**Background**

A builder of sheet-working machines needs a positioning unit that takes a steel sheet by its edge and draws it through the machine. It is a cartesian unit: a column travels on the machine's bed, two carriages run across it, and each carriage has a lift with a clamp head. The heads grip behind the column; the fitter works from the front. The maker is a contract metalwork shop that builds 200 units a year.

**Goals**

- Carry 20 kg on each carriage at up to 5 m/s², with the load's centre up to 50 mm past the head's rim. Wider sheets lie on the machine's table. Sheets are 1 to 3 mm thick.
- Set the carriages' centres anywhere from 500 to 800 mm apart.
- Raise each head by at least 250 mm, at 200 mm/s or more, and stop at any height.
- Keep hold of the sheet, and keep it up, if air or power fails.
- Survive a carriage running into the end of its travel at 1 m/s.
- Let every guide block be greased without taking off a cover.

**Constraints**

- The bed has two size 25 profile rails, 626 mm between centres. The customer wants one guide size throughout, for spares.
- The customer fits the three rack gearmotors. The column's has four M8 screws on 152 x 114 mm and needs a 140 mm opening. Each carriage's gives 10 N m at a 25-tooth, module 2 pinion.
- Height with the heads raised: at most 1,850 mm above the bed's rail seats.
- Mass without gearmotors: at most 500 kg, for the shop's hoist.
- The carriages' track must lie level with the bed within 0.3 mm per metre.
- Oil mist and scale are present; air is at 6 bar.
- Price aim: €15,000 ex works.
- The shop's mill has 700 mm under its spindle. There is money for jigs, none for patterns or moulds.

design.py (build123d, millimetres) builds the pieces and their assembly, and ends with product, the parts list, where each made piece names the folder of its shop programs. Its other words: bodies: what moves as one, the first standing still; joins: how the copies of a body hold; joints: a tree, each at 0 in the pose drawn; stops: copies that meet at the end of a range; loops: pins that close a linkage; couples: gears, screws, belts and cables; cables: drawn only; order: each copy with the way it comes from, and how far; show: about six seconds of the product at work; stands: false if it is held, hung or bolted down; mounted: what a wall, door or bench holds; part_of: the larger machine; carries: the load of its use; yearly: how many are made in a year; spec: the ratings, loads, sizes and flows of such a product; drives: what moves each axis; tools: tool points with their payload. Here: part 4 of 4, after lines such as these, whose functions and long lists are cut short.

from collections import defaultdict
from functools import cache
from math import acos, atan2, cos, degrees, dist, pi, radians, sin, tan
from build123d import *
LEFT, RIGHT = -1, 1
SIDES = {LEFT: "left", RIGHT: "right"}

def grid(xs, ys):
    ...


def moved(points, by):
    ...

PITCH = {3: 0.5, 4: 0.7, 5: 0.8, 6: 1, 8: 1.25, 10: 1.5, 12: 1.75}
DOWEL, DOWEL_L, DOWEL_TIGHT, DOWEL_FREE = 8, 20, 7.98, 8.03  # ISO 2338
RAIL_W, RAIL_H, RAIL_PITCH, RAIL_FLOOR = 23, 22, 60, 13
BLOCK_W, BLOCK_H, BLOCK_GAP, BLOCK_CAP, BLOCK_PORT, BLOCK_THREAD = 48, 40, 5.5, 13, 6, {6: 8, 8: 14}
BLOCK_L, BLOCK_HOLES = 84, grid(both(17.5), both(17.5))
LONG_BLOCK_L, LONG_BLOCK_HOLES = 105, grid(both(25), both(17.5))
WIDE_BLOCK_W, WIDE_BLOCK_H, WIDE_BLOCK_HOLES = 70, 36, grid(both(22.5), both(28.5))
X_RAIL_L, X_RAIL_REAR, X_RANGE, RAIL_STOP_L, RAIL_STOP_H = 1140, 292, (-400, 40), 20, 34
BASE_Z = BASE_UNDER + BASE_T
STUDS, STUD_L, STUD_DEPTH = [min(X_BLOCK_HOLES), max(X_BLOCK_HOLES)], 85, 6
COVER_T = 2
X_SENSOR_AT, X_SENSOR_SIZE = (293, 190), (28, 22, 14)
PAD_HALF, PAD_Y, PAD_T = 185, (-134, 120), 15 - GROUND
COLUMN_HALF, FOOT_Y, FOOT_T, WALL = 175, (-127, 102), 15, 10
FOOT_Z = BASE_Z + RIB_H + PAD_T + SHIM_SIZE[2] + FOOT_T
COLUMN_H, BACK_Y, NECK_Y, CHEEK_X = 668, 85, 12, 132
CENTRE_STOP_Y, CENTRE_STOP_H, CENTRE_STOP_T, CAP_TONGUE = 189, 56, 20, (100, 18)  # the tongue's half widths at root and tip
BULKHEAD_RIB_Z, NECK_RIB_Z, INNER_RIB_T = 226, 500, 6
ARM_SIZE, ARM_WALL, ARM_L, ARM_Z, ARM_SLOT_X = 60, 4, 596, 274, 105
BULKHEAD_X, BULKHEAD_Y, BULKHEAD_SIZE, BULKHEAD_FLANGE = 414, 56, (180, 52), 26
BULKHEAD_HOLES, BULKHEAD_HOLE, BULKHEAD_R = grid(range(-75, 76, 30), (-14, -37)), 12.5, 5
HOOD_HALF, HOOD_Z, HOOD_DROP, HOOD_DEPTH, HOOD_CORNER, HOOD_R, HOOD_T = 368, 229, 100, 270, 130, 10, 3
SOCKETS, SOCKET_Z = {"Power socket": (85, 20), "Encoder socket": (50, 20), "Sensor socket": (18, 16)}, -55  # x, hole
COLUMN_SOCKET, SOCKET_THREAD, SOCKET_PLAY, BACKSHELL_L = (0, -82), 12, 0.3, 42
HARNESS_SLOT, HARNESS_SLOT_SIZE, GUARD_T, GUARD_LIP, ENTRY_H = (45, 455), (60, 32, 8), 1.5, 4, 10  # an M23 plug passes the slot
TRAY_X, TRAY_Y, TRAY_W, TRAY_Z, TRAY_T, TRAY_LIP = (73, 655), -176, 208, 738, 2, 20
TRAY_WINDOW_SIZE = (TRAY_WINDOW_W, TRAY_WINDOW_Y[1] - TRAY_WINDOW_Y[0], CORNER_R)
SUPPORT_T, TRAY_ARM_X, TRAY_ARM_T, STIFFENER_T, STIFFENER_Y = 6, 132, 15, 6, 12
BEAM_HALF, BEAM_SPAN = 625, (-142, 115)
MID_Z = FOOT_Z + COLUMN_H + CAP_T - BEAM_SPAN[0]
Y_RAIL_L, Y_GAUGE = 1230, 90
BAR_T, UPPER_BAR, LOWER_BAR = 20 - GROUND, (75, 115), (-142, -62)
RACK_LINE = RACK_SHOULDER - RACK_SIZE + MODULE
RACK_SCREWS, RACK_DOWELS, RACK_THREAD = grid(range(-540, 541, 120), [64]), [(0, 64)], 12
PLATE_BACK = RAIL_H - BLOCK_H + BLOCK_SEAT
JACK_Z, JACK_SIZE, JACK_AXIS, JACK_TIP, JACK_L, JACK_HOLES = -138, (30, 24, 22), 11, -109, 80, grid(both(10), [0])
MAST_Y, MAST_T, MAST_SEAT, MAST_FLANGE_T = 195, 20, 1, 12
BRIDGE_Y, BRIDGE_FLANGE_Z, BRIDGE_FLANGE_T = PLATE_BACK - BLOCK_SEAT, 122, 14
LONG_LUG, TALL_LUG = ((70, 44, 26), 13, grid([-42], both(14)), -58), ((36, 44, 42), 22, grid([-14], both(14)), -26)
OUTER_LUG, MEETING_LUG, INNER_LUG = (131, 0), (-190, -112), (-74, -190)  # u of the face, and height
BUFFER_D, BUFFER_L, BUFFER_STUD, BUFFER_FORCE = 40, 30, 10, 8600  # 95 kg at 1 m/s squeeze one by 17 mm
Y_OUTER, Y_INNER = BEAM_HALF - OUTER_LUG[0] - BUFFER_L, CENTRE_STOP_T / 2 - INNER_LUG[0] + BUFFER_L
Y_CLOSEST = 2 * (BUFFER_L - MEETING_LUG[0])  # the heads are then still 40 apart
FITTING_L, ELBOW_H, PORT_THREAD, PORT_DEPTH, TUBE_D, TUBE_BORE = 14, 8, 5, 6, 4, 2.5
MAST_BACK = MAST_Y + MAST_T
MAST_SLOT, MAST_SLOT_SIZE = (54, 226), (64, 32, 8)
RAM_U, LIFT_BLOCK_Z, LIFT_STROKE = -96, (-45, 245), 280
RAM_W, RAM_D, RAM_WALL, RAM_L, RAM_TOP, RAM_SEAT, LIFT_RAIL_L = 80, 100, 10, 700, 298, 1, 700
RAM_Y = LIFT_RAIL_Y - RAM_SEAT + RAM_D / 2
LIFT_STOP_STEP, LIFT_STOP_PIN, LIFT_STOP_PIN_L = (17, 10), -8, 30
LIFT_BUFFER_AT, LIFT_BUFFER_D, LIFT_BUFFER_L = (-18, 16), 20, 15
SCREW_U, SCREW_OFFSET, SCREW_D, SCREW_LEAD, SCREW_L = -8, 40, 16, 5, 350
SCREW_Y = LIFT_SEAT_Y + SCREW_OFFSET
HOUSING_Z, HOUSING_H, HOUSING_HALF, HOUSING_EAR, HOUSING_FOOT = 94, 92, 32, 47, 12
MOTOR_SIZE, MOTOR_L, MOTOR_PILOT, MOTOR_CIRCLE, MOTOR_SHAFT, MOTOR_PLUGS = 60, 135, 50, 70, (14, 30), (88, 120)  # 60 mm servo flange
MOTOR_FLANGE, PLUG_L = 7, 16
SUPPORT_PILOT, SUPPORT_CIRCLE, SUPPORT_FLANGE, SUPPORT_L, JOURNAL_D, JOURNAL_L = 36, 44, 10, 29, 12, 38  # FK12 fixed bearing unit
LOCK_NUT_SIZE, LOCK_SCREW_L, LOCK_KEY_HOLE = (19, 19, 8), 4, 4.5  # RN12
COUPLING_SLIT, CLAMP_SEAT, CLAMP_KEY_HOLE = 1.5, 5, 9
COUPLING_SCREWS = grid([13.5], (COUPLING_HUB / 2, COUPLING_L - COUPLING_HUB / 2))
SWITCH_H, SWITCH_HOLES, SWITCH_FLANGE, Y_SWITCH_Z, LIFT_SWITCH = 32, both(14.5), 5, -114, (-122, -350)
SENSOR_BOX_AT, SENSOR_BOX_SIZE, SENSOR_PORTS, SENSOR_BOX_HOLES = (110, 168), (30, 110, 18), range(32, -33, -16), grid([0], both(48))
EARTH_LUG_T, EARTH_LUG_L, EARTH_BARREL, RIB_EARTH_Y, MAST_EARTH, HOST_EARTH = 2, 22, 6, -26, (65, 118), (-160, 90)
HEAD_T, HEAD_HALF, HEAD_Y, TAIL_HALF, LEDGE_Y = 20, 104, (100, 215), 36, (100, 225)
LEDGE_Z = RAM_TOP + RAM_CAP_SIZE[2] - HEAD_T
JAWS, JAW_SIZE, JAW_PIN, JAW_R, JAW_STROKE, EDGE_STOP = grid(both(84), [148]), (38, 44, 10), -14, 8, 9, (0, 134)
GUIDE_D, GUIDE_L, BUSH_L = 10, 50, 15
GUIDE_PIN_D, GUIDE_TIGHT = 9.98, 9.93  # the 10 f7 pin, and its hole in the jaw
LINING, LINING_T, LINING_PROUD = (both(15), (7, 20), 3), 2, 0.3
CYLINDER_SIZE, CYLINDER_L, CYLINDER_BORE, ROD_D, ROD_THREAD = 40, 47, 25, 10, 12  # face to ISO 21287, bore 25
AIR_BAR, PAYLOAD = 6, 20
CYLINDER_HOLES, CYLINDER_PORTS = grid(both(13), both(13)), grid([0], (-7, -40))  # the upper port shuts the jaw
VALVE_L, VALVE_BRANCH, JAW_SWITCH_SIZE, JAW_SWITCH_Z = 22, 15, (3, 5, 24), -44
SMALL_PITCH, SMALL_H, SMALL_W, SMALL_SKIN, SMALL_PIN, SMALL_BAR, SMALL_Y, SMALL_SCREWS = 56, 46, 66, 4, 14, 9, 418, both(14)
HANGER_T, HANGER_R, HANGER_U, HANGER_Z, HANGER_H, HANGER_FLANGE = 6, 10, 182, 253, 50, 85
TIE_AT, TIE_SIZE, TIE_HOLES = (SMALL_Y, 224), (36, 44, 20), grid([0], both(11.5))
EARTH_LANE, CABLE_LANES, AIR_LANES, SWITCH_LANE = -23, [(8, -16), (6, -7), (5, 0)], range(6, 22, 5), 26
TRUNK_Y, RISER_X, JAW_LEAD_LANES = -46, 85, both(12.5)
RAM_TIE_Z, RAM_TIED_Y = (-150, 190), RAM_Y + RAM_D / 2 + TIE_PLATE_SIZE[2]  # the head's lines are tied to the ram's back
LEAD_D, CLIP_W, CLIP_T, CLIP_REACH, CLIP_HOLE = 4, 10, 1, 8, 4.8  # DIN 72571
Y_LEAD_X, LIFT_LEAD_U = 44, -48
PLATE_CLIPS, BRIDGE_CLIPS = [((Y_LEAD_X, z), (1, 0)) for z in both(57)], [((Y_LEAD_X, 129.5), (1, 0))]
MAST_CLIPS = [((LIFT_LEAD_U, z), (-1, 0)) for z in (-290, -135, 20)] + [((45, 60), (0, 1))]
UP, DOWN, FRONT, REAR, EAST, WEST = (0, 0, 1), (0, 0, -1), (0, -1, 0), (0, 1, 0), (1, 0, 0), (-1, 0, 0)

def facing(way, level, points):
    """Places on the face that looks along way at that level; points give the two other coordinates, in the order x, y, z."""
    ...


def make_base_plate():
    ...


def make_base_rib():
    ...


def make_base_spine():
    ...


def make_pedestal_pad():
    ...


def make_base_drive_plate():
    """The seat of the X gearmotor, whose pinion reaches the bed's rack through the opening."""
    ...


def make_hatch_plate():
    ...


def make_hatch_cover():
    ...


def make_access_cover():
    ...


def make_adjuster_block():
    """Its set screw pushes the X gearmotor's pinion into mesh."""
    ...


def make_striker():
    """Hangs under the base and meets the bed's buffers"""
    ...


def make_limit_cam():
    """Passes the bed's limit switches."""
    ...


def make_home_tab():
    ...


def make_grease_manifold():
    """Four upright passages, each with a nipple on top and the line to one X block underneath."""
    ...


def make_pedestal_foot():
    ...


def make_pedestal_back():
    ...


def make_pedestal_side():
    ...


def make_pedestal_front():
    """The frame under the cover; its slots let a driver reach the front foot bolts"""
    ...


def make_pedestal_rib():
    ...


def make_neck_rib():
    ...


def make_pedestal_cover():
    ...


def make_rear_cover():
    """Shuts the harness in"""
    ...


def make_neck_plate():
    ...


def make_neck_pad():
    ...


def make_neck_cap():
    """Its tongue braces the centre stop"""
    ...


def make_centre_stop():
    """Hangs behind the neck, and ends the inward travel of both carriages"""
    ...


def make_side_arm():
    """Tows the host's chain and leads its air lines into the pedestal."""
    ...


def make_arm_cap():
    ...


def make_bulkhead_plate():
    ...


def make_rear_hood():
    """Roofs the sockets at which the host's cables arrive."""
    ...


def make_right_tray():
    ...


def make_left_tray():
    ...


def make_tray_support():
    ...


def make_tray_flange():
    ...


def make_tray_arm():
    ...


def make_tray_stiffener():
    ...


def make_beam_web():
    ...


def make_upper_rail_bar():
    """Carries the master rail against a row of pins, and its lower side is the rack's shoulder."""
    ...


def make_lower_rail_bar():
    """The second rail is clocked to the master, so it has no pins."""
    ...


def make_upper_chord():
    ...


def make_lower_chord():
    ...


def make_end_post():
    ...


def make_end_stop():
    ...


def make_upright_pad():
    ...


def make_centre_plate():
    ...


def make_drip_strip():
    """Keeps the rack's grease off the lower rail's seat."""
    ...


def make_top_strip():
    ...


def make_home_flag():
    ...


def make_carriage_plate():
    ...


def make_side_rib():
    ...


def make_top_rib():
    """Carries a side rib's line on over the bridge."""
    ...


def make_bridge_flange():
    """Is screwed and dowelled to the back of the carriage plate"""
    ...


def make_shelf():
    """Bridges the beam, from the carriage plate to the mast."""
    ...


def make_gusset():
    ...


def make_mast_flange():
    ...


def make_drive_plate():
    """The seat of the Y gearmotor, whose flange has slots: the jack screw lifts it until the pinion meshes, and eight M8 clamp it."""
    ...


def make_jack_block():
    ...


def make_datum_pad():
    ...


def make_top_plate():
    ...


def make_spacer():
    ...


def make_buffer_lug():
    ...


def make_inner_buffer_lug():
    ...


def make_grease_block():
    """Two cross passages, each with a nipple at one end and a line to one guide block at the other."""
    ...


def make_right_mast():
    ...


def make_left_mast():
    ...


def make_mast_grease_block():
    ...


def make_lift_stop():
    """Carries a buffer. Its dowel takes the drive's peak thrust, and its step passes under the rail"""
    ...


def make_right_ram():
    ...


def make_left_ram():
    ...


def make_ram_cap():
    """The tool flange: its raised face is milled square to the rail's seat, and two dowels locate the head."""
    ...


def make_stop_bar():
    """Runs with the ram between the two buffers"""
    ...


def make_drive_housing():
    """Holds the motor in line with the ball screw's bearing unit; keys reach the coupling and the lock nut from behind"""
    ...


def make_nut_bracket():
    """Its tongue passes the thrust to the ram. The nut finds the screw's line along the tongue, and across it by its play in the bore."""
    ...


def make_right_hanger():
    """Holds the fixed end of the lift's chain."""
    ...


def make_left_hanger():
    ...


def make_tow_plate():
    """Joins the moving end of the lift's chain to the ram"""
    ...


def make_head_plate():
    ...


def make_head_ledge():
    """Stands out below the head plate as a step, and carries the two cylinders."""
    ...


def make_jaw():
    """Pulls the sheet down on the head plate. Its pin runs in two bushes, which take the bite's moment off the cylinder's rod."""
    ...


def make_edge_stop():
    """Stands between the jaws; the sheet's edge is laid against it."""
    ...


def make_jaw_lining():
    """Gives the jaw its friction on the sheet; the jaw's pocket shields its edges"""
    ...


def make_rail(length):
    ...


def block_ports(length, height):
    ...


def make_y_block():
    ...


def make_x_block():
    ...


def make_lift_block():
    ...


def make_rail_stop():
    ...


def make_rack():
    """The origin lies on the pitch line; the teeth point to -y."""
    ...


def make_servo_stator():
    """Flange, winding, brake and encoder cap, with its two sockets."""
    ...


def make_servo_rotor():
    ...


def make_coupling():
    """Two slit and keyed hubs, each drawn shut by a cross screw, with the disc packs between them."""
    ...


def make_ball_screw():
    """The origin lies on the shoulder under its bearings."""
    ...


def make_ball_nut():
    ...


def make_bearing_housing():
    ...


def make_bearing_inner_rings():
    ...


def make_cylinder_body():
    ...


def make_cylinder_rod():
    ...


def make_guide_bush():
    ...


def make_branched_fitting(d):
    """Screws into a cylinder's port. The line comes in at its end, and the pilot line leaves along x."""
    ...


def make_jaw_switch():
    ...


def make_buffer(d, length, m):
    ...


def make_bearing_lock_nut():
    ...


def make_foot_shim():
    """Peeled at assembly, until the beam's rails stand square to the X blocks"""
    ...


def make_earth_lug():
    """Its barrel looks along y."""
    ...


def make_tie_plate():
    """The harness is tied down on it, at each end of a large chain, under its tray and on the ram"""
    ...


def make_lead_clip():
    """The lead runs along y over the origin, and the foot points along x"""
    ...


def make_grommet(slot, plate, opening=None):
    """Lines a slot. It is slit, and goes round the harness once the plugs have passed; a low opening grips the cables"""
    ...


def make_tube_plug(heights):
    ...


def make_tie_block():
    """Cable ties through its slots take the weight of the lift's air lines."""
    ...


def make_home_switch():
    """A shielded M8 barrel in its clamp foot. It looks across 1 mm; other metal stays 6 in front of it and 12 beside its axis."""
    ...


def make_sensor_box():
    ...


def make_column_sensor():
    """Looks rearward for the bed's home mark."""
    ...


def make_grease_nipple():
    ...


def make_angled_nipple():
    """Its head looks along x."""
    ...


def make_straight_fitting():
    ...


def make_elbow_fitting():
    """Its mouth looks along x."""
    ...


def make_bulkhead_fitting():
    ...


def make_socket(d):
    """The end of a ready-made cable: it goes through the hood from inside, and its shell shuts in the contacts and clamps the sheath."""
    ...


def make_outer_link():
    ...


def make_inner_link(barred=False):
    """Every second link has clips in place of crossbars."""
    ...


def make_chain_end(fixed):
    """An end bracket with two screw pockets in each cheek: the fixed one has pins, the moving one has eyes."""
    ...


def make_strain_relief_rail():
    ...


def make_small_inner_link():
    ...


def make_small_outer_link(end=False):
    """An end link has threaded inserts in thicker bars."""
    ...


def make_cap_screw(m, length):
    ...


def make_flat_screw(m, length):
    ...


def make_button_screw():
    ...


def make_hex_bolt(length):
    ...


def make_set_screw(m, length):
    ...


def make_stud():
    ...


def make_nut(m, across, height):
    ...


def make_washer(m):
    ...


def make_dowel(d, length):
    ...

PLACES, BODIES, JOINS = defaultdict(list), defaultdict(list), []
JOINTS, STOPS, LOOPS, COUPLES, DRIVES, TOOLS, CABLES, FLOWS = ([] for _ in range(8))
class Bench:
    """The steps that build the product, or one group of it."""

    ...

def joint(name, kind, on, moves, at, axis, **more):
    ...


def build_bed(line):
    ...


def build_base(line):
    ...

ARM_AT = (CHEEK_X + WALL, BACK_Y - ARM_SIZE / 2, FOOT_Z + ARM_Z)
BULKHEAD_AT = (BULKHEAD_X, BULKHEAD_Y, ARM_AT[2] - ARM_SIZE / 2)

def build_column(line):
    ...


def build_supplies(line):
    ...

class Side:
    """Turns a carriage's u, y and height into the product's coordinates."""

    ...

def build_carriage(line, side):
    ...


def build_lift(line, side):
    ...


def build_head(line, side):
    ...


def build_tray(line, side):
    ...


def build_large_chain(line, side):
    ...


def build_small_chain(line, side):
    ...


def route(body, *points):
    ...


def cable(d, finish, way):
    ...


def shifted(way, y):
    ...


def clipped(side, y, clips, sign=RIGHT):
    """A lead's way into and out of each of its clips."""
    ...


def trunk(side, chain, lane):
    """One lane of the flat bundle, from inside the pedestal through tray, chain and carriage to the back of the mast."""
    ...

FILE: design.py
def lay_cables(side, chain, lift_chain):
    s, body = side.sign, side.carriage
    plugs = [(SCREW_U, SCREW_Y + MOTOR_SIZE / 2 + PLUG_L, HOUSING_Z + HOUSING_H + z) for z in MOTOR_PLUGS]
    ports = [(SENSOR_BOX_AT[0], MAST_BACK + SENSOR_BOX_SIZE[2] + PLUG_L, SENSOR_BOX_AT[1] + z) for z in SENSOR_PORTS]

    def turn_back(lane, u, y, z):
        u0, z0, y0 = MAST_SLOT[0] + lane, MAST_SLOT[1], max(y, MAST_BACK + 55)
        across = Vector(s * (u - u0), 0, z - z0)
        return route(body, (side.at(u0, y0, z0), REAR), (side.at((u + u0) / 2, y0 + across.length / 2, (z + z0) / 2),
            tuple(across.normalized())), (side.at(u, y, z), FRONT))

    socket_y, socket_z = BACK_Y + WALL - BACKSHELL_L, FOOT_Z + HOOD_Z + SOCKET_Z
    for (x, _), (d, lane), plug in zip(SOCKETS.values(), CABLE_LANES, plugs + ports):
        rise = route("column", ((s * x, socket_y, socket_z), FRONT), ((s * x, socket_y - 24, socket_z + 24), UP))
        cable(d, "black rubber", rise + trunk(side, chain, lane) + turn_back(lane, *plug))
    (u, z), rib = MAST_EARTH, FOOT_Z + BULKHEAD_RIB_Z + INNER_RIB_T + EARTH_BARREL / 2
    rise = route("column", ((s * RISER_X, RIB_EARTH_Y + EARTH_LUG_L, rib), REAR),
        ((s * RISER_X, HARNESS_SLOT[0] + EARTH_LANE, rib + 28), UP))
    drop = route(body, (side.at(u - 25, MAST_BACK + 68, z + 82), DOWN), (side.at(u - 5, MAST_BACK + 36, z + 56), FRONT),
                 (side.at(u, MAST_BACK + EARTH_BARREL / 2, z + EARTH_LUG_L), DOWN))
    cable(4, "black rubber", rise + trunk(side, chain, EARTH_LANE) + drop)
    u, y, slot = s * Y_LEAD_X, PLATE_BACK + 11.5, MAST_SLOT[0] + SWITCH_LANE
    held = [*clipped(side, PLATE_BACK, PLATE_CLIPS), (side.at(u, PLATE_BACK + LEAD_D / 2, Y_GAUGE), UP),
            *clipped(side, BRIDGE_Y + BRIDGE_FLANGE_T, BRIDGE_CLIPS)]
    cable(LEAD_D, "black rubber", route(body, (side.at(s * 8.5, y, Y_SWITCH_Z), EAST), *held, (side.at(u, 16, 156), (0, 0.9, 0.4)),
          (side.at(u, 100, 200), (0, 0.7, 0.7)), (side.at(slot, MAST_Y - 5, MAST_SLOT[1]), REAR)) + turn_back(SWITCH_LANE, *ports[1]))
    (u, z), y = LIFT_SWITCH, MAST_BACK + 8
    cable(LEAD_D, "black rubber", route(body, (side.at(u + 8.5, y, z), side.outward), (side.at(RAM_U + 8, MAST_BACK + LEAD_D / 2, z), side.outward),
          *clipped(side, MAST_BACK, MAST_CLIPS, s), (side.at(ports[-1][0], ports[-1][1] + 22, ports[-1][2] - 22), UP),
          (side.at(*ports[-1]), FRONT)))
    for (jaw_u, jaw_y), lane, port in zip(JAWS, JAW_LEAD_LANES, ports[2:]):
        across, riser, low = jaw_u // abs(jaw_u), (RAM_U + lane, RAM_TIED_Y + 1.5), LEDGE_Z - CYLINDER_L - 18
        u = RAM_U + jaw_u - across * (CYLINDER_SIZE - JAW_SWITCH_SIZE[0]) / 2
        start = route(body, (side.at(*port), REAR), (side.at(92, SMALL_Y - lane - 45, MAST_SLOT[1] - 12), REAR),
                      (side.at(120, SMALL_Y - lane, MAST_SLOT[1] - 6), side.outward))
        end = route(side.ram, (side.at(*riser, RAM_TIE_Z[0]), UP), (side.at(*riser, low - 20), UP), (side.at(u, RAM_Y + jaw_y - 15, low), REAR),
                    (side.at(u, RAM_Y + jaw_y, LEDGE_Z + JAW_SWITCH_Z), UP))
        cable(3, "black rubber", start + shifted(lift_chain, -lane) + end)


def lay_column_lead():
    """Plugs into the X sensor, and ends in a socket of its own."""
    (x, y), socket_x, socket_z = X_SENSOR_AT, COLUMN_SOCKET[0], FOOT_Z + HOOD_Z + COLUMN_SOCKET[1]
    low, behind, socket_y = BASE_Z + 6, PAD_Y[1] + 6, BACK_Y + WALL - BACKSHELL_L
    cable(4, "black rubber", route("column", ((x, y - X_SENSOR_SIZE[1] / 2, low), FRONT), ((x - 45, behind, low), WEST),
          ((socket_x + 30, behind, low), WEST), ((socket_x, behind, low + 30), UP),
          ((socket_x, behind, FOOT_Z + 25), UP), ((socket_x, socket_y - 24, socket_z - 24), UP), ((socket_x, socket_y, socket_z), REAR)))


def lay_air_lines(side, chain, lift_chain):
    """Four of the six unions in a side's row are used; two are spare."""
    s, (_, arm_y, arm_z) = side.sign, ARM_AT
    row = moved(BULKHEAD_HOLES[(s > 0)::2], BULKHEAD_AT[::2])
    ports = grid(JAWS[:1], CYLINDER_PORTS[::-1]) + grid(JAWS[1:], CYLINDER_PORTS)
    for k, ((x, z), lane, ((jaw_u, jaw_y), (port_u, port_z))) in enumerate(zip(row, AIR_LANES, ports)):
        spread, behind = (k - 1.5) * 5, BACK_Y + 3 + 4.5 * (s > 0)
        level = arm_z + spread
        start = route("column", ((x, BULKHEAD_Y - COVER_T + FITTING_L, z), REAR), ((x, behind, z + 16), UP),
            ((x - 20, behind, level), WEST), ((ARM_AT[0] + ARM_SLOT_X + 50, behind, level), WEST),
                      ((ARM_AT[0] + ARM_SLOT_X - 50, arm_y + 2.5 * s, level), WEST), ((s * RISER_X + 30, arm_y + 2.5 * s, level),
                          WEST), ((s * RISER_X, HARNESS_SLOT[0] + lane, level + 45), UP))
        mouth = RAM_Y + jaw_y - CYLINDER_SIZE / 2 - VALVE_L
        riser = (RAM_U + spread, RAM_TIED_Y + TUBE_D / 2)
        top, run, across = LEDGE_Z + port_z, riser[1] + 7 - 2 * abs(spread), jaw_u / abs(jaw_u)
        end = route(side.ram, (side.at(*riser, RAM_TIE_Z[0]), UP), (side.at(*riser, top - 18), UP),
                    (side.at(RAM_U + spread + 18 * across, run, top), (s * across, 0, 0)), (side.at(RAM_U + jaw_u + port_u, mouth, top),
                        REAR))
        cable(TUBE_D, "black plastic", start + trunk(side, chain, lane) + route(side.carriage,
              (side.at(MAST_SLOT[0] + lane, SMALL_Y - 55, MAST_SLOT[1]), REAR), (side.at(120, SMALL_Y - spread, MAST_SLOT[1]), side.outward))
              + shifted(lift_chain, -spread) + end)
        FLOWS.append({"of": "air", "bar": AIR_BAR, "in": start[0][1], "out": end[-1][1], "bore": TUBE_BORE})


def build_unit():
    line, sides = Bench("unit", "column"), [Side(s) for s in SIDES]
    build_bed(line)
    build_base(line)
    build_column(line)
    build_supplies(line)
    lay_column_lead()
    left, right = sides
    # Each carriage runs from its end stop to the centre stop. They share the middle of the beam, so one goes right in only after the
    # other has made room; the host's controller keeps them more than Y_CLOSEST apart, and the buffers between the masts take its faults.
    joint("Y left", "slide", "column", left.carriage, left.at(0, RAIL_H / 2, 0), EAST, range=(-Y_OUTER - left.x, -Y_INNER - left.x))
    joint("Y right", "slide", "column", right.carriage, right.at(0, RAIL_H / 2, 0), EAST, range=(Y_INNER - right.x, Y_OUTER - right.x),
        after={"Y left": Y_INNER - Y_CLOSEST - BUFFER_L - left.x})
    for side in sides:
        build_carriage(line, side)
        build_lift(line, side)
        build_head(line, side)
        build_tray(line, side)
        chain, lift_chain = build_large_chain(line, side), build_small_chain(line, side)
        lay_cables(side, chain, lift_chain)
        lay_air_lines(side, chain, lift_chain)
    return line.steps


ORDER = build_unit()

if __name__ == "__main__":
    assembly = Compound(children=[
        *[place * make_base_plate() for place in PLACES["Base plate"]],  # Base plate
        *[place * make_base_rib() for place in PLACES["Base rib"]],  # Base rib
        *[place * make_base_spine() for place in PLACES["Base spine"]],  # Base spine
        *[place * make_pedestal_pad() for place in PLACES["Pedestal pad"]],  # Pedestal pad
        *[place * make_base_drive_plate() for place in PLACES["Base drive plate"]],  # Base drive plate
        *[place * make_hatch_plate() for place in PLACES["Hatch plate"]],  # Hatch plate
        *[place * make_hatch_cover() for place in PLACES["Hatch cover"]],  # Hatch cover
        *[place * make_access_cover() for place in PLACES["Access cover"]],  # Access cover
        *[place * make_adjuster_block() for place in PLACES["Adjuster block"]],  # Adjuster block
        *[place * make_striker() for place in PLACES["Striker"]],  # Striker
        *[place * make_limit_cam() for place in PLACES["Limit cam"]],  # Limit cam
        *[place * make_home_tab() for place in PLACES["Home tab"]],  # Home tab
        *[place * make_grease_manifold() for place in PLACES["Grease manifold"]],  # Grease manifold
        *[place * make_pedestal_foot() for place in PLACES["Pedestal foot"]],  # Pedestal foot
        *[place * make_pedestal_back() for place in PLACES["Pedestal back"]],  # Pedestal back
        *[place * make_pedestal_side() for place in PLACES["Pedestal side"]],  # Pedestal side
        *[place * make_pedestal_front() for place in PLACES["Pedestal front"]],  # Pedestal front
        *[place * make_pedestal_rib() for place in PLACES["Pedestal rib"]],  # Pedestal rib
        *[place * make_neck_rib() for place in PLACES["Neck rib"]],  # Neck rib
        *[place * make_pedestal_cover() for place in PLACES["Pedestal cover"]],  # Pedestal cover
        *[place * make_rear_cover() for place in PLACES["Rear cover"]],  # Rear cover
        *[place * make_neck_plate() for place in PLACES["Neck plate"]],  # Neck plate
        *[place * make_neck_pad() for place in PLACES["Neck pad"]],  # Neck pad
        *[place * make_neck_cap() for place in PLACES["Neck cap"]],  # Neck cap
        *[place * make_centre_stop() for place in PLACES["Centre stop"]],  # Centre stop
        *[place * make_side_arm() for place in PLACES["Side arm"]],  # Side arm
        *[place * make_arm_cap() for place in PLACES["Arm cap"]],  # Arm cap
        *[place * make_bulkhead_plate() for place in PLACES["Bulkhead plate"]],  # Bulkhead plate
        *[place * make_rear_hood() for place in PLACES["Rear hood"]],  # Rear hood
        *[place * make_left_tray() for place in PLACES["Left tray"]],  # Left tray
        *[place * make_right_tray() for place in PLACES["Right tray"]],  # Right tray
        *[place * make_tray_support() for place in PLACES["Tray support"]],  # Tray support
        *[place * make_tray_flange() for place in PLACES["Tray flange"]],  # Tray flange
        *[place * make_tray_arm() for place in PLACES["Tray arm"]],  # Tray arm
        *[place * make_tray_stiffener() for place in PLACES["Tray stiffener"]],  # Tray stiffener
        *[place * make_beam_web() for place in PLACES["Beam web"]],  # Beam web
        *[place * make_upper_rail_bar() for place in PLACES["Upper rail bar"]],  # Upper rail bar
        *[place * make_lower_rail_bar() for place in PLACES["Lower rail bar"]],  # Lower rail bar
        *[place * make_upper_chord() for place in PLACES["Upper chord"]],  # Upper chord
        *[place * make_lower_chord() for place in PLACES["Lower chord"]],  # Lower chord
        *[place * make_end_post() for place in PLACES["End post"]],  # End post
        *[place * make_end_stop() for place in PLACES["End stop"]],  # End stop
        *[place * make_upright_pad() for place in PLACES["Upright pad"]],  # Upright pad
        *[place * make_centre_plate() for place in PLACES["Centre plate"]],  # Centre plate
        *[place * make_drip_strip() for place in PLACES["Drip strip"]],  # Drip strip
        *[place * make_top_strip() for place in PLACES["Top strip"]],  # Top strip
        *[place * make_home_flag() for place in PLACES["Home flag"]],  # Home flag
        *[place * make_carriage_plate() for place in PLACES["Carriage plate"]],  # Carriage plate
        *[place * make_side_rib() for place in PLACES["Side rib"]],  # Side rib
        *[place * make_top_rib() for place in PLACES["Top rib"]],  # Top rib
        *[place * make_bridge_flange() for place in PLACES["Bridge flange"]],  # Bridge flange
        *[place * make_shelf() for place in PLACES["Shelf"]],  # Shelf
        *[place * make_gusset() for place in PLACES["Gusset"]],  # Gusset
        *[place * make_mast_flange() for place in PLACES["Mast flange"]],  # Mast flange
        *[place * make_drive_plate() for place in PLACES["Drive plate"]],  # Drive plate
        *[place * make_jack_block() for place in PLACES["Jack block"]],  # Jack block
        *[place * make_datum_pad() for place in PLACES["Datum pad"]],  # Datum pad
        *[place * make_top_plate() for place in PLACES["Top plate"]],  # Top plate
        *[place * make_spacer() for place in PLACES["Spacer"]],  # Spacer
        *[place * make_buffer_lug() for place in PLACES["Buffer lug"]],  # Buffer lug
        *[place * make_inner_buffer_lug() for place in PLACES["Inner buffer lug"]],  # Inner buffer lug
        *[place * make_grease_block() for place in PLACES["Grease block"]],  # Grease block
        *[place * make_left_mast() for place in PLACES["Left mast"]],  # Left mast
        *[place * make_right_mast() for place in PLACES["Right mast"]],  # Right mast
        *[place * make_mast_grease_block() for place in PLACES["Mast grease block"]],  # Mast grease block
        *[place * make_lift_stop() for place in PLACES["Lift stop"]],  # Lift stop
        *[place * make_left_ram() for place in PLACES["Left ram"]],  # Left ram
        *[place * make_right_ram() for place in PLACES["Right ram"]],  # Right ram
        *[place * make_ram_cap() for place in PLACES["Ram cap"]],  # Ram cap
        *[place * make_stop_bar() for place in PLACES["Stop bar"]],  # Stop bar
        *[place * make_drive_housing() for place in PLACES["Drive housing"]],  # Drive housing
        *[place * make_nut_bracket() for place in PLACES["Nut bracket"]],  # Nut bracket
        *[place * make_left_hanger() for place in PLACES["Left hanger"]],  # Left hanger
        *[place * make_right_hanger() for place in PLACES["Right hanger"]],  # Right hanger
        *[place * make_tow_plate() for place in PLACES["Tow plate"]],  # Tow plate
        *[place * make_head_plate() for place in PLACES["Head plate"]],  # Head plate
        *[place * make_head_ledge() for place in PLACES["Head ledge"]],  # Head ledge
        *[place * make_jaw() for place in PLACES["Jaw"]],  # Jaw
        *[place * make_edge_stop() for place in PLACES["Edge stop"]],  # Edge stop
        *[place * make_jaw_lining() for place in PLACES["Jaw lining"]],  # Jaw lining
        *[place * make_rail(X_RAIL_L) for place in PLACES["X rail"]],  # X rail
        *[place * make_rail(Y_RAIL_L) for place in PLACES["Y rail"]],  # Y rail
        *[place * make_rail(LIFT_RAIL_L) for place in PLACES["Lift rail"]],  # Lift rail
        *[place * make_x_block() for place in PLACES["X block"]],  # X block
        *[place * make_y_block() for place in PLACES["Y block"]],  # Y block
        *[place * make_lift_block() for place in PLACES["Lift block"]],  # Lift block
        *[place * make_rail_stop() for place in PLACES["Rail stop"]],  # Rail stop
        *[place * make_rack() for place in PLACES["Rack"]],  # Rack
        *[place * make_servo_stator() for place in PLACES["Servo stator"]],  # Servo stator
        *[place * make_servo_rotor() for place in PLACES["Servo rotor"]],  # Servo rotor
        *[place * make_coupling() for place in PLACES["Coupling"]],  # Coupling
        *[place * make_ball_screw() for place in PLACES["Ball screw"]],  # Ball screw
        *[place * make_ball_nut() for place in PLACES["Ball nut"]],  # Ball nut
        *[place * make_bearing_housing() for place in PLACES["Bearing housing"]],  # Bearing housing
        *[place * make_bearing_inner_rings() for place in PLACES["Bearing inner rings"]],  # Bearing inner rings
        *[place * make_cylinder_body() for place in PLACES["Cylinder body"]],  # Cylinder body
        *[place * make_cylinder_rod() for place in PLACES["Cylinder rod"]],  # Cylinder rod
        *[place * make_guide_bush() for place in PLACES["Guide bush"]],  # Guide bush
        *[place * make_branched_fitting(11) for place in PLACES["Check valve"]],  # Check valve
        *[place * make_branched_fitting(9.5) for place in PLACES["Air tee"]],  # Air tee
        *[place * make_jaw_switch() for place in PLACES["Jaw switch"]],  # Jaw switch
        *[place * make_buffer(BUFFER_D, BUFFER_L, 8) for place in PLACES["Buffer"]],  # Buffer
        *[place * make_buffer(LIFT_BUFFER_D, LIFT_BUFFER_L, 6) for place in PLACES["Lift buffer"]],  # Lift buffer
        *[place * make_bearing_lock_nut() for place in PLACES["Bearing lock nut"]],  # Bearing lock nut
        *[place * make_foot_shim() for place in PLACES["Foot shim"]],  # Foot shim
        *[place * make_earth_lug() for place in PLACES["Earth lug"]],  # Earth lug
        *[place * make_tie_plate() for place in PLACES["Tie plate"]],  # Tie plate
        *[place * make_lead_clip() for place in PLACES["Lead clip"]],  # Lead clip
        *[place * make_grommet(HARNESS_SLOT_SIZE, WALL, ENTRY_H) for place in PLACES["Pedestal grommet"]],  # Pedestal grommet
        *[place * make_grommet(MAST_SLOT_SIZE, MAST_T, ENTRY_H) for place in PLACES["Mast grommet"]],  # Mast grommet
        *[place * make_grommet(TRAY_WINDOW_SIZE, SUPPORT_T + TRAY_T) for place in PLACES["Tray grommet"]],  # Tray grommet
        *[place * make_tube_plug(UPPER_BAR) for place in PLACES["Upper tube plug"]],  # Upper tube plug
        *[place * make_tube_plug(LOWER_BAR) for place in PLACES["Lower tube plug"]],  # Lower tube plug
        *[place * make_tie_block() for place in PLACES["Tie block"]],  # Tie block
        *[place * make_home_switch() for place in PLACES["Home switch"]],  # Home switch
        *[place * make_sensor_box() for place in PLACES["Sensor box"]],  # Sensor box
        *[place * make_column_sensor() for place in PLACES["Column sensor"]],  # Column sensor
        *[place * make_grease_nipple() for place in PLACES["Grease nipple"]],  # Grease nipple
        *[place * make_angled_nipple() for place in PLACES["Angled grease nipple"]],  # Angled grease nipple
        *[place * make_straight_fitting() for place in PLACES["Grease fitting"]],  # Grease fitting
        *[place * make_elbow_fitting() for place in PLACES["Grease elbow"]],  # Grease elbow
        *[place * make_bulkhead_fitting() for place in PLACES["Bulkhead fitting"]],  # Bulkhead fitting
        *[place * make_socket(SOCKETS["Power socket"][1]) for place in PLACES["Power socket"]],  # Power socket
        *[place * make_socket(SOCKETS["Encoder socket"][1]) for place in PLACES["Encoder socket"]],  # Encoder socket
        *[place * make_socket(SOCKETS["Sensor socket"][1]) for place in PLACES["Sensor socket"]],  # Sensor socket
        *[place * make_nut(20, 24, 3) for place in PLACES["Socket nut M20"]],  # Socket nut M20
        *[place * make_nut(16, 19, 3) for place in PLACES["Socket nut M16"]],  # Socket nut M16
        *[place * make_inner_link(barred=True) for place in PLACES["First chain link"]],  # First chain link
        *[place * make_inner_link() for place in PLACES["Inner chain link"]],  # Inner chain link
        *[place * make_outer_link() for place in PLACES["Outer chain link"]],  # Outer chain link
        *[place * make_chain_end(fixed=True) for place in PLACES["Fixed chain end"]],  # Fixed chain end
        *[place * make_chain_end(fixed=False) for place in PLACES["Moving chain end"]],  # Moving chain end
        *[place * make_strain_relief_rail() for place in PLACES["Strain relief rail"]],  # Strain relief rail
        *[place * make_small_inner_link() for place in PLACES["Inner lift chain link"]],  # Inner lift chain link
        *[place * make_small_outer_link() for place in PLACES["Outer lift chain link"]],  # Outer lift chain link
        *[place * make_small_outer_link(end=True) for place in PLACES["Lift chain end"]],  # Lift chain end
        *[place * make_hex_bolt(JACK_L) for place in PLACES["Jack screw"]],  # Jack screw
        *[place * make_button_screw() for place in PLACES["Button screw M6x8"]],  # Button screw M6x8
        *[place * make_stud() for place in PLACES["Stud"]],  # Stud
        *[place * make_nut(6, 10, 5.2) for place in PLACES["Nut M6"]],  # Nut M6
        *[place * make_nut(8, 13, 6.8) for place in PLACES["Nut M8"]],  # Nut M8
        *[place * make_nut(12, 18, 6) for place in PLACES["Thin nut M12"]],  # Thin nut M12
        *[place * make_washer(6) for place in PLACES["Washer M6"]],  # Washer M6
        *[place * make_washer(8) for place in PLACES["Washer M8"]],  # Washer M8
        *[place * make_dowel(DOWEL, DOWEL_L) for place in PLACES["Dowel 8x20"]],  # Dowel 8x20
        *[place * make_dowel(DOWEL, LIFT_STOP_PIN_L) for place in PLACES["Dowel 8x30"]],  # Dowel 8x30
        *[place * make_dowel(GUIDE_PIN_D, GUIDE_L) for place in PLACES["Dowel 10x50"]],  # Dowel 10x50
        *[place * make_cap_screw(6, 16) for place in PLACES["Black screw M6x16"]],  # Black screw M6x16
        *[place * make_cap_screw(6, 20) for place in PLACES["Black screw M6x20"]],  # Black screw M6x20
        *[place * make_cap_screw(6, 25) for place in PLACES["Black screw M6x25"]],  # Black screw M6x25
        *[place * make_cap_screw(6, 30) for place in PLACES["Black screw M6x30"]],  # Black screw M6x30
        *[place * make_cap_screw(8, 20) for place in PLACES["Black screw M8x20"]],  # Black screw M8x20
        *[place * make_cap_screw(8, 25) for place in PLACES["Black screw M8x25"]],  # Black screw M8x25
        *[place * make_cap_screw(10, 20) for place in PLACES["Black screw M10x20"]],  # Black screw M10x20
        *[place * make_flat_screw(4, 10) for place in PLACES["Black flat screw M4x10"]],  # Black flat screw M4x10
        *[place * make_flat_screw(4, 12) for place in PLACES["Black flat screw M4x12"]],  # Black flat screw M4x12
        *[place * make_cap_screw(3, 10) for place in PLACES["Cap screw M3x10"]],  # Cap screw M3x10
        *[place * make_cap_screw(4, 6) for place in PLACES["Cap screw M4x6"]],  # Cap screw M4x6
        *[place * make_cap_screw(4, 10) for place in PLACES["Cap screw M4x10"]],  # Cap screw M4x10
        *[place * make_cap_screw(4, 12) for place in PLACES["Cap screw M4x12"]],  # Cap screw M4x12
        *[place * make_cap_screw(4, 16) for place in PLACES["Cap screw M4x16"]],  # Cap screw M4x16
        *[place * make_cap_screw(4, 20) for place in PLACES["Cap screw M4x20"]],  # Cap screw M4x20
        *[place * make_cap_screw(4, 25) for place in PLACES["Cap screw M4x25"]],  # Cap screw M4x25
        *[place * make_cap_screw(4, 50) for place in PLACES["Cap screw M4x50"]],  # Cap screw M4x50
        *[place * make_cap_screw(5, 12) for place in PLACES["Cap screw M5x12"]],  # Cap screw M5x12
        *[place * make_cap_screw(5, 16) for place in PLACES["Cap screw M5x16"]],  # Cap screw M5x16
        *[place * make_cap_screw(5, 20) for place in PLACES["Cap screw M5x20"]],  # Cap screw M5x20
        *[place * make_cap_screw(5, 30) for place in PLACES["Cap screw M5x30"]],  # Cap screw M5x30
        *[place * make_cap_screw(6, 8) for place in PLACES["Cap screw M6x8"]],  # Cap screw M6x8
        *[place * make_cap_screw(6, 12) for place in PLACES["Cap screw M6x12"]],  # Cap screw M6x12
        *[place * make_cap_screw(6, 16) for place in PLACES["Cap screw M6x16"]],  # Cap screw M6x16
        *[place * make_cap_screw(6, 30) for place in PLACES["Cap screw M6x30"]],  # Cap screw M6x30
        *[place * make_cap_screw(6, 45) for place in PLACES["Cap screw M6x45"]],  # Cap screw M6x45
        *[place * make_cap_screw(8, 20) for place in PLACES["Cap screw M8x20"]],  # Cap screw M8x20
        *[place * make_cap_screw(8, 35) for place in PLACES["Cap screw M8x35"]],  # Cap screw M8x35
        *[place * make_cap_screw(8, 55) for place in PLACES["Cap screw M8x55"]],  # Cap screw M8x55
        *[place * make_cap_screw(12, 30) for place in PLACES["Cap screw M12x30"]],  # Cap screw M12x30
        *[place * make_flat_screw(4, 10) for place in PLACES["Flat screw M4x10"]],  # Flat screw M4x10
        *[place * make_flat_screw(6, 20) for place in PLACES["Flat screw M6x20"]],  # Flat screw M6x20
        *[place * make_set_screw(4, LOCK_SCREW_L) for place in PLACES["Set screw M4x4"]],  # Set screw M4x4
        *[place * make_set_screw(6, 30) for place in PLACES["Set screw M6x30"]],  # Set screw M6x30
        *[place * make_set_screw(8, 12) for place in PLACES["Set screw M8x12"]],  # Set screw M8x12
    ])

S355, S235, SHEET, STAINLESS, ALUMINIUM = "structural steel S355", "mild steel S235", "steel DC01", "stainless steel 304", "aluminium 6061-T6"
PAINT, BLACK, BRIGHT, ZINC, BRUSHED, PALE = "#1b1e24 paint", "blackened steel", "steel", "zinc steel", "stainless steel", "aluminium"
SCREW_KINDS = {"Cap": ("ISO4762", ZINC), "Black": ("ISO4762", BLACK), "Flat": ("ISO10642", ZINC), "Black flat": ("ISO10642", BLACK),
    "Button": ("ISO7380", ZINC), "Set": ("ISO4026", BLACK)}
GUIDE = "linear ball guide size 25, profile rail with sealed blocks, light preload"
SERVO = "AC servo motor 60 mm, 230 V 400 W 2.6 A, with 24 V holding brake, multi-turn absolute encoder and thermal protector"
BALL_SCREW = "ball screw 16 x 5 with flanged nut, end machined for FK12"
BEARING = "fixed bearing unit FK12 with two sealed angular contact ball bearings"
CYLINDER = "compact clamping air cylinder, bore 25, stroke 10, double acting, magnetic piston, long rod"
CHAIN = "energy chain, pitch 67, 64 high, R200, with pivoting end brackets"
LIFT_CHAIN = "energy chain, pitch 56, 46 high, R75, with pivoting end links"


def made(material, finish, *names):
    return {name: {"folder": name.lower().replace(" ", "_"), "material": material, "finish": finish} for name in names}


def bought(name, material, finish, grams, threads=()):
    return {"bought": name, "material": material, "finish": finish, "grams": grams, **({"threads": threads} if threads else {})}


def threads(places, m, length, male=False, pitch=None):
    return [{"male": male, "d": m, "pitch": pitch or PITCH[m], "from": tuple(p.position),
        "to": tuple((p * Pos(0, 0, -length)).position)} for p in places]


def shank(m, length, pitch=None):
    return threads([Location()], m, length, True, pitch)


def block_threads(length, height, holes, m):
    return threads(facing(UP, height, holes), m, BLOCK_THREAD[m]) + threads(block_ports(length, height), 6, PORT_DEPTH)


def clamps(opening):
    return {f"{side} clamp {k + 1}": opening for side in SIDES.values() for k in range(len(JAWS))}


product = {
    "name": "Cartesian positioning unit with travelling column and two carriages",
    "yearly": 200,
    "part_of": "sheet-working machine, which brings the bed, the three rack gearmotors, the guards and the control cabinet",
    "stands": False,
    "mounted": ["X rail-1", "X rail-2"],
    "pieces": {
        **made(S355, PAINT, "Base plate", "Base rib", "Base spine", "Striker", "Limit cam", "Pedestal foot", "Pedestal back",
               "Pedestal side", "Pedestal front", "Pedestal rib", "Neck rib", "Neck plate", "Neck cap", "Centre stop", "Tray flange", "Tray arm",
               "Tray stiffener", "Beam web", "Upper rail bar", "Lower rail bar", "Upper chord", "Lower chord", "End post",
               "Carriage plate", "Side rib", "Top rib", "Shelf", "Gusset", "Bridge flange", "Mast flange", "Left mast", "Right mast",
               "Left hanger", "Right hanger"),
        **made(S355, BRIGHT, "Pedestal pad", "Base drive plate", "Hatch plate", "Drive plate"),
        **made(ALUMINIUM, PALE, "Neck pad", "Centre plate", "Top plate", "Spacer", "Drive housing", "Nut bracket", "Head plate", "Head ledge"),
        **made(SHEET, PAINT, "Hatch cover", "Access cover", "Rear cover", "Left tray", "Right tray", "Drip strip"),
        **made(S235, BLACK, "Adjuster block", "Buffer lug", "Inner buffer lug", "Grease manifold", "Grease block", "Mast grease block",
               "Lift stop"),
        **made(S235, PAINT, "Home tab", "Side arm", "Arm cap", "Tray support", "Top strip", "Tow plate"),
        **made(STAINLESS, BRUSHED, "Pedestal cover", "Bulkhead plate", "Jaw", "Edge stop"),
        **made("aluminium 5052-H32", PALE, "Rear hood"),
        **made("alloy steel 42CrMo4", BLACK, "End stop"),
        **made(S235, BRIGHT, "Upright pad", "Datum pad"),
        **made(S235, ZINC, "Home flag"),
        **made(ALUMINIUM, PAINT, "Left ram", "Right ram", "Ram cap", "Stop bar"),
        **made("rubber NBR", "black rubber", "Jaw lining"),
        "Jack block": {**made(S235, BLACK, "Jack block")["Jack block"],
            "threads": threads(facing(REAR, JACK_SIZE[1] / 2, [(0, JACK_AXIS)]), 8, JACK_SIZE[1])},
        "X rail": bought(GUIDE, "steel", BRIGHT, 3650),
        "Y rail": bought(GUIDE, "steel", BRIGHT, 3940),
        "Lift rail": bought(GUIDE, "steel", BRIGHT, 2240),
        "X block": bought(GUIDE, "steel", BRIGHT, 690, block_threads(LONG_BLOCK_L, BLOCK_H, LONG_BLOCK_HOLES, 6)),
        "Y block": bought(GUIDE, "steel", BLACK, 510, block_threads(BLOCK_L, BLOCK_H, BLOCK_HOLES, 6)),
        "Lift block": bought(GUIDE, "steel", BRIGHT, 590, block_threads(BLOCK_L, WIDE_BLOCK_H, WIDE_BLOCK_HOLES, 8)),
        "Rail stop": bought("clamp-on end stop for size 25 rail", "aluminium", PALE, 50,
            threads([Pos(0, 0, RAIL_STOP_H)], 8, RAIL_STOP_H - RAIL_H)),
        "Rack": bought("rack module 2, 24 x 24, hardened and ground", "steel", BRIGHT, 5000,
            threads(facing(DOWN, 0, moved(RACK_SCREWS, (0, -RACK_LINE))), 6, RACK_THREAD)),
        "Servo stator": bought(SERVO, "aluminium", "black paint", 1350),
        "Servo rotor": bought(SERVO, "steel", BRIGHT, 350),

        "Coupling": bought("servo disc coupling 39 x 48, 10 N m, clamp hubs with keyways, bores 10 and 14", "aluminium", PALE, 120,
            threads(facing(REAR, -COUPLING_SLIT / 2, COUPLING_SCREWS), 4, 11)),
        "Ball screw": bought(BALL_SCREW, "steel", BRIGHT, 560, threads([Pos(0, 0, JOURNAL_L)], JOURNAL_D, 12, True, 1)),
        "Ball nut": bought(BALL_SCREW, "steel", BRIGHT, 190),
        "Bearing housing": bought(BEARING, "steel", BLACK, 190),
        "Bearing inner rings": bought(BEARING, "steel", BRIGHT, 50),
        "Cylinder body": bought(CYLINDER, "aluminium", PALE, 125,
            threads(facing(FRONT, -CYLINDER_SIZE / 2, CYLINDER_PORTS), 5, PORT_DEPTH)),
        "Cylinder rod": bought(CYLINDER, "steel", "chrome", 50, threads([Pos(0, 0, 2 * HEAD_T + LINING_PROUD)], 6, ROD_THREAD)),
        "Guide bush": bought("wrapped plain bush 10 x 12 x 15, PTFE on bronze, ISO 3547", "bronze", "bronze", 4),
        "Dowel 10x50": bought("ground guide pin 10 f7 x 50, hard chromed", "steel", "chrome", 30),
        "Check valve": bought("pilot-operated check valve M5, push-in ports for 4 mm tube, with manual release", "brass", "nickel", 20,
            shank(5, PORT_THREAD)),
        "Air tee": bought("push-in swivel run tee M5 for 4 mm tube", "brass", "nickel", 10, shank(5, PORT_THREAD)),
        "Jaw switch": bought("two-point magnetic cylinder sensor with slot clamp, 24 V PNP, with lead and M8 plug", "PBT-GF30",
            "black plastic", 1),
        "Buffer": bought("rubber buffer 40 x 30 with M8 stud", "rubber", "black rubber", 60, shank(8, BUFFER_STUD)),
        "Lift buffer": bought("polyurethane buffer 20 x 15, 90 Shore A, with M6 stud", "TPU", "black rubber", 12, shank(6, BUFFER_STUD)),
        "Bearing lock nut": bought("lock nut RN12, M12x1, with set screw", "steel", BLACK, 15,
            threads([Pos(0, 0, LOCK_NUT_SIZE[2])], JOURNAL_D, LOCK_NUT_SIZE[2], pitch=1)
            + threads(facing(REAR, LOCK_NUT_SIZE[1] / 2, [(0, LOCK_NUT_SIZE[2] / 2)]), 4, (LOCK_NUT_SIZE[1] - JOURNAL_D) / 2)),
        "Foot shim": bought("laminated peel-off shim 36 x 36 for M12, layers of 0.05", "stainless steel 304", BRUSHED, 14),
        "Earth lug": bought("crimp ring terminal M6 for 4 mm2, with contact washer", "copper", "nickel", 3),
        "Tie plate": bought("strain relief plate for cable ties, 52 wide", "PA6-GF30", "black plastic", 10),
        "Lead clip": bought("one-sided fixing clip DIN 72571 for a 4 mm lead", "steel", ZINC, 2),
        "Pedestal grommet": bought("split cable entry grommet with strain relief, 60 x 32 for 10 mm plate", "rubber EPDM", "black rubber", 20),
        "Mast grommet": bought("split cable entry grommet with strain relief, 64 x 32 for 20 mm plate", "rubber EPDM", "black rubber", 40),
        "Tray grommet": bought("edge guard grommet strip for 8 mm plate, cut for a 56 x 40 window", "rubber EPDM", "black rubber", 6),
        "Upper tube plug": bought("ribbed plug for 40 x 40 tube", "LDPE", "black plastic", 7),
        "Lower tube plug": bought("ribbed plug for 80 x 40 tube", "LDPE", "black plastic", 14),
        "Tie block": bought("strain relief block for cable ties, with two M5 inserts", "PA6-GF30", "black plastic", 40,
            threads(facing(DOWN, 0, TIE_HOLES), 5, 10)),
        "Home switch": bought("shielded inductive proximity sensor M8 in clamp foot, 24 V PNP, range 1.5 mm on all metals (factor 1), with lead",
            "PBT-GF30", "black plastic", 35),
        "Sensor box": bought("sensor junction box, four M8 inputs and an M12 trunk plug, 24 V 2 A", "PBT-GF30", "black plastic", 80),
        "Column sensor": bought("photoelectric proximity sensor, 24 V PNP, with M8 plug", "PBT-GF30", "#7a1c22 plastic", 20),
        "Grease nipple": bought("grease nipple DIN 71412 M6", "steel", ZINC, 3, shank(6, PORT_THREAD)),
        "Angled grease nipple": bought("grease nipple DIN 71412 C M6, 90 degrees", "steel", ZINC, 7, shank(6, PORT_THREAD)),
        "Grease fitting": bought("push-in fitting M6 for 4 mm tube", "brass", "nickel", 5, shank(6, PORT_THREAD)),
        "Grease elbow": bought("push-in swivel elbow M6 for 4 mm tube", "brass", "nickel", 10, shank(6, PORT_THREAD)),
        "Bulkhead fitting": bought("push-in bulkhead union M12x1 for 4 mm tube", "PBT-GF30", "#1d4f86 plastic", 9, shank(12, FITTING_L, 1)),
        **{name: bought(f"keyed panel socket {kind}, with closed backshell and cable gland, IP67", "brass", "nickel", grams,
                        threads([Pos(0, 0, SOCKET_THREAD)], SOCKETS[name][1], SOCKET_THREAD, True, 1.5))
           for name, kind, grams in (("Power socket", "M23, 6 pins with earth, 630 V 15 A", 110), ("Encoder socket", "M23, 12 pins, 160 V 7 A", 100),
                                     ("Sensor socket", "M16, 12 pins, 60 V 3 A", 55))},
        **{f"Socket nut M{m}": bought(f"panel lock nut M{m}x1.5", "brass", "nickel", grams, threads([Pos(0, 0, 3)], m, 3, pitch=1.5)) for m,
            grams in ((16, 3), (20, 5))},
        "First chain link": bought(CHAIN, "PA6-GF30", "black plastic", 190),
        "Inner chain link": bought(CHAIN, "PA6-GF30", "black plastic", 140),
        "Outer chain link": bought(CHAIN, "PA6-GF30", "black plastic", 170),
        "Fixed chain end": bought(CHAIN, "PA6-GF30", "black plastic", 150),
        "Moving chain end": bought(CHAIN, "PA6-GF30", "black plastic", 130),
        "Strain relief rail": bought(CHAIN, "steel", ZINC, 70),
        "Inner lift chain link": bought(LIFT_CHAIN, "PA6-GF30", "black plastic", 55),
        "Outer lift chain link": bought(LIFT_CHAIN, "PA6-GF30", "black plastic", 60),
        "Lift chain end": bought(LIFT_CHAIN, "PA6-GF30", "black plastic", 70,
                                 threads([p for way in (UP, DOWN) for p in facing(way, way[2] * SMALL_H / 2,
                                     grid([SMALL_PITCH / 2], SMALL_SCREWS))], 5, SMALL_BAR)),
        "Jack screw": {"bought": f"ISO4017 M8x{JACK_L}", "finish": ZINC},
        "Stud": {"bought": f"ROD M6x{STUD_L}"},
        "Nut M6": {"bought": "ISO4032 M6"},
        "Nut M8": {"bought": "ISO4032 M8"},
        "Thin nut M12": {"bought": "ISO4035 M12x1"},
        "Washer M6": {"bought": "ISO7089 M6"},
        "Washer M8": {"bought": "ISO7089 M8"},
        **{name: {"bought": f"ISO2338 {name.split()[-1]}"} for name in PLACES if name.startswith(f"Dowel {DOWEL}x")},
        **{name: {"bought": f"{standard} {name.split()[-1]}", "finish": finish}
           for name in PLACES for kind, (standard, finish) in SCREW_KINDS.items() if name.startswith(f"{kind} screw M")},
    },
    "bodies": BODIES,
    # The 8 mm dowels are m6 pins, 0.01 over the size drawn
    "joins": JOINS,
    "joints": JOINTS,
    "stops": STOPS,
    "loops": LOOPS,
    "couples": COUPLES,
    # A lift takes 520 N of its 1,436 to raise 35 kg at 5 m/s2. A head's jaws press 460 N after the bushes' friction, and hold 300 N
    # against the 100 N that its load drags. They resist 19 N m about the plate's rim: the 20 kg may hang free with their centre up to 60 mm
    # past the rim at 5 m/s2, and the manual allows 50; a wider sheet lies on the host's table, which the lifts follow.
    "drives": DRIVES,
    "tools": TOOLS,
    # Supplies, all from the host's cabinet, which holds the fuses, the amplifiers, the valves and the two-channel stop:
    #   230 V three-phase from each lift's amplifier, 2.6 A (7.8 A peak): power socket, 8 mm cable (4 x 0.75 + 2 x 0.5 mm2), servo winding and earth
    #   24 V brake output of each amplifier, 0.4 A: the pair in the same cable, to the holding brake, which shuts without power
    #   5 V encoder supply of each amplifier, 0.2 A: encoder socket, 6 mm cable (4 pairs), absolute encoder and thermal protector
    #   24 V control, 0.1 A: sensor socket, 5 mm cable (8 x 0.14 mm2), sensor box, 4 mm leads to the Y and the Z home switch (two inputs),
    #     3 mm leads through the lift's chain to the two jaw switches (four inputs: each jaw open, and shut on a sheet);
    #     the middle sensor socket takes the 4 mm lead of the column's X sensor
    #   earth: the host's lead to its own screw on the pedestal's back, and 4 mm2 from the pedestal's rib to each mast, on masked spots
    #   air at 6 bar from four 5/2 valves: eight of the twelve bulkhead unions, 4 mm tubes, both ports of each clamp cylinder;
    #     a check valve in the shutting port keeps the grip if a tube or the supply fails, until the opening line pilots it
    # Two thirds of each large chain stay free for the cables of the Y gearmotor.
    "cables": CABLES,
    "order": ORDER,
    "show": [
        {"move": {"Y left": 60, "Y right": -232, **clamps(JAW_STROKE)}, "seconds": 1},
        {"move": {"Z left": 200, "Z right": 200, "X": 35}, "seconds": 1.2},
        {"move": clamps(2), "seconds": 0.3},
        {"move": {"X": -350}, "seconds": 1.1},
        {"move": clamps(JAW_STROKE), "seconds": 0.3},
        {"move": {"Y left": -160, "Y right": -10, "Z left": 40, "Z right": 40}, "seconds": 1.1},
        {"move": {"X": 0, "Y left": 0, "Y right": 0, "Z left": 0, "Z right": 0, **clamps(0)}, "seconds": 1},
    ],
    "carries": [{"on": [tool["on"]], "newtons": 10 * PAYLOAD} for tool in TOOLS],
    "spec": {"grams": 419000, "size": [1600, None, 1350], "flows": FLOWS, "loads": [
        {"on": "Lift stop-2", "newtons": DRIVES[0]["peak"], "way": UP},
        {"on": "End stop-2", "newtons": BUFFER_FORCE, "way": EAST, "at": (BEAM_HALF, PLATE_BACK + LONG_LUG[1], MID_Z)},
        {"on": "Centre stop-1", "newtons": BUFFER_FORCE, "way": WEST, "at": (CENTRE_STOP_T / 2, MAST_Y - TALL_LUG[1], MID_Z + INNER_LUG[1])},
        {"on": "Right tray-1", "newtons": 300, "way": DOWN, "at": (TRAY_X[1], TRAY_Y, TRAY_Z)},
        {"on": "Rear hood-1", "newtons": 200, "way": DOWN, "at": (0, BACK_Y + WALL + HOOD_DEPTH, FOOT_Z + HOOD_Z)},
        {"on": "Right hanger-1", "newtons": 200, "way": EAST, "at": Side(RIGHT).at(HANGER_U, SMALL_Y, HANGER_Z)},
    ]},
}
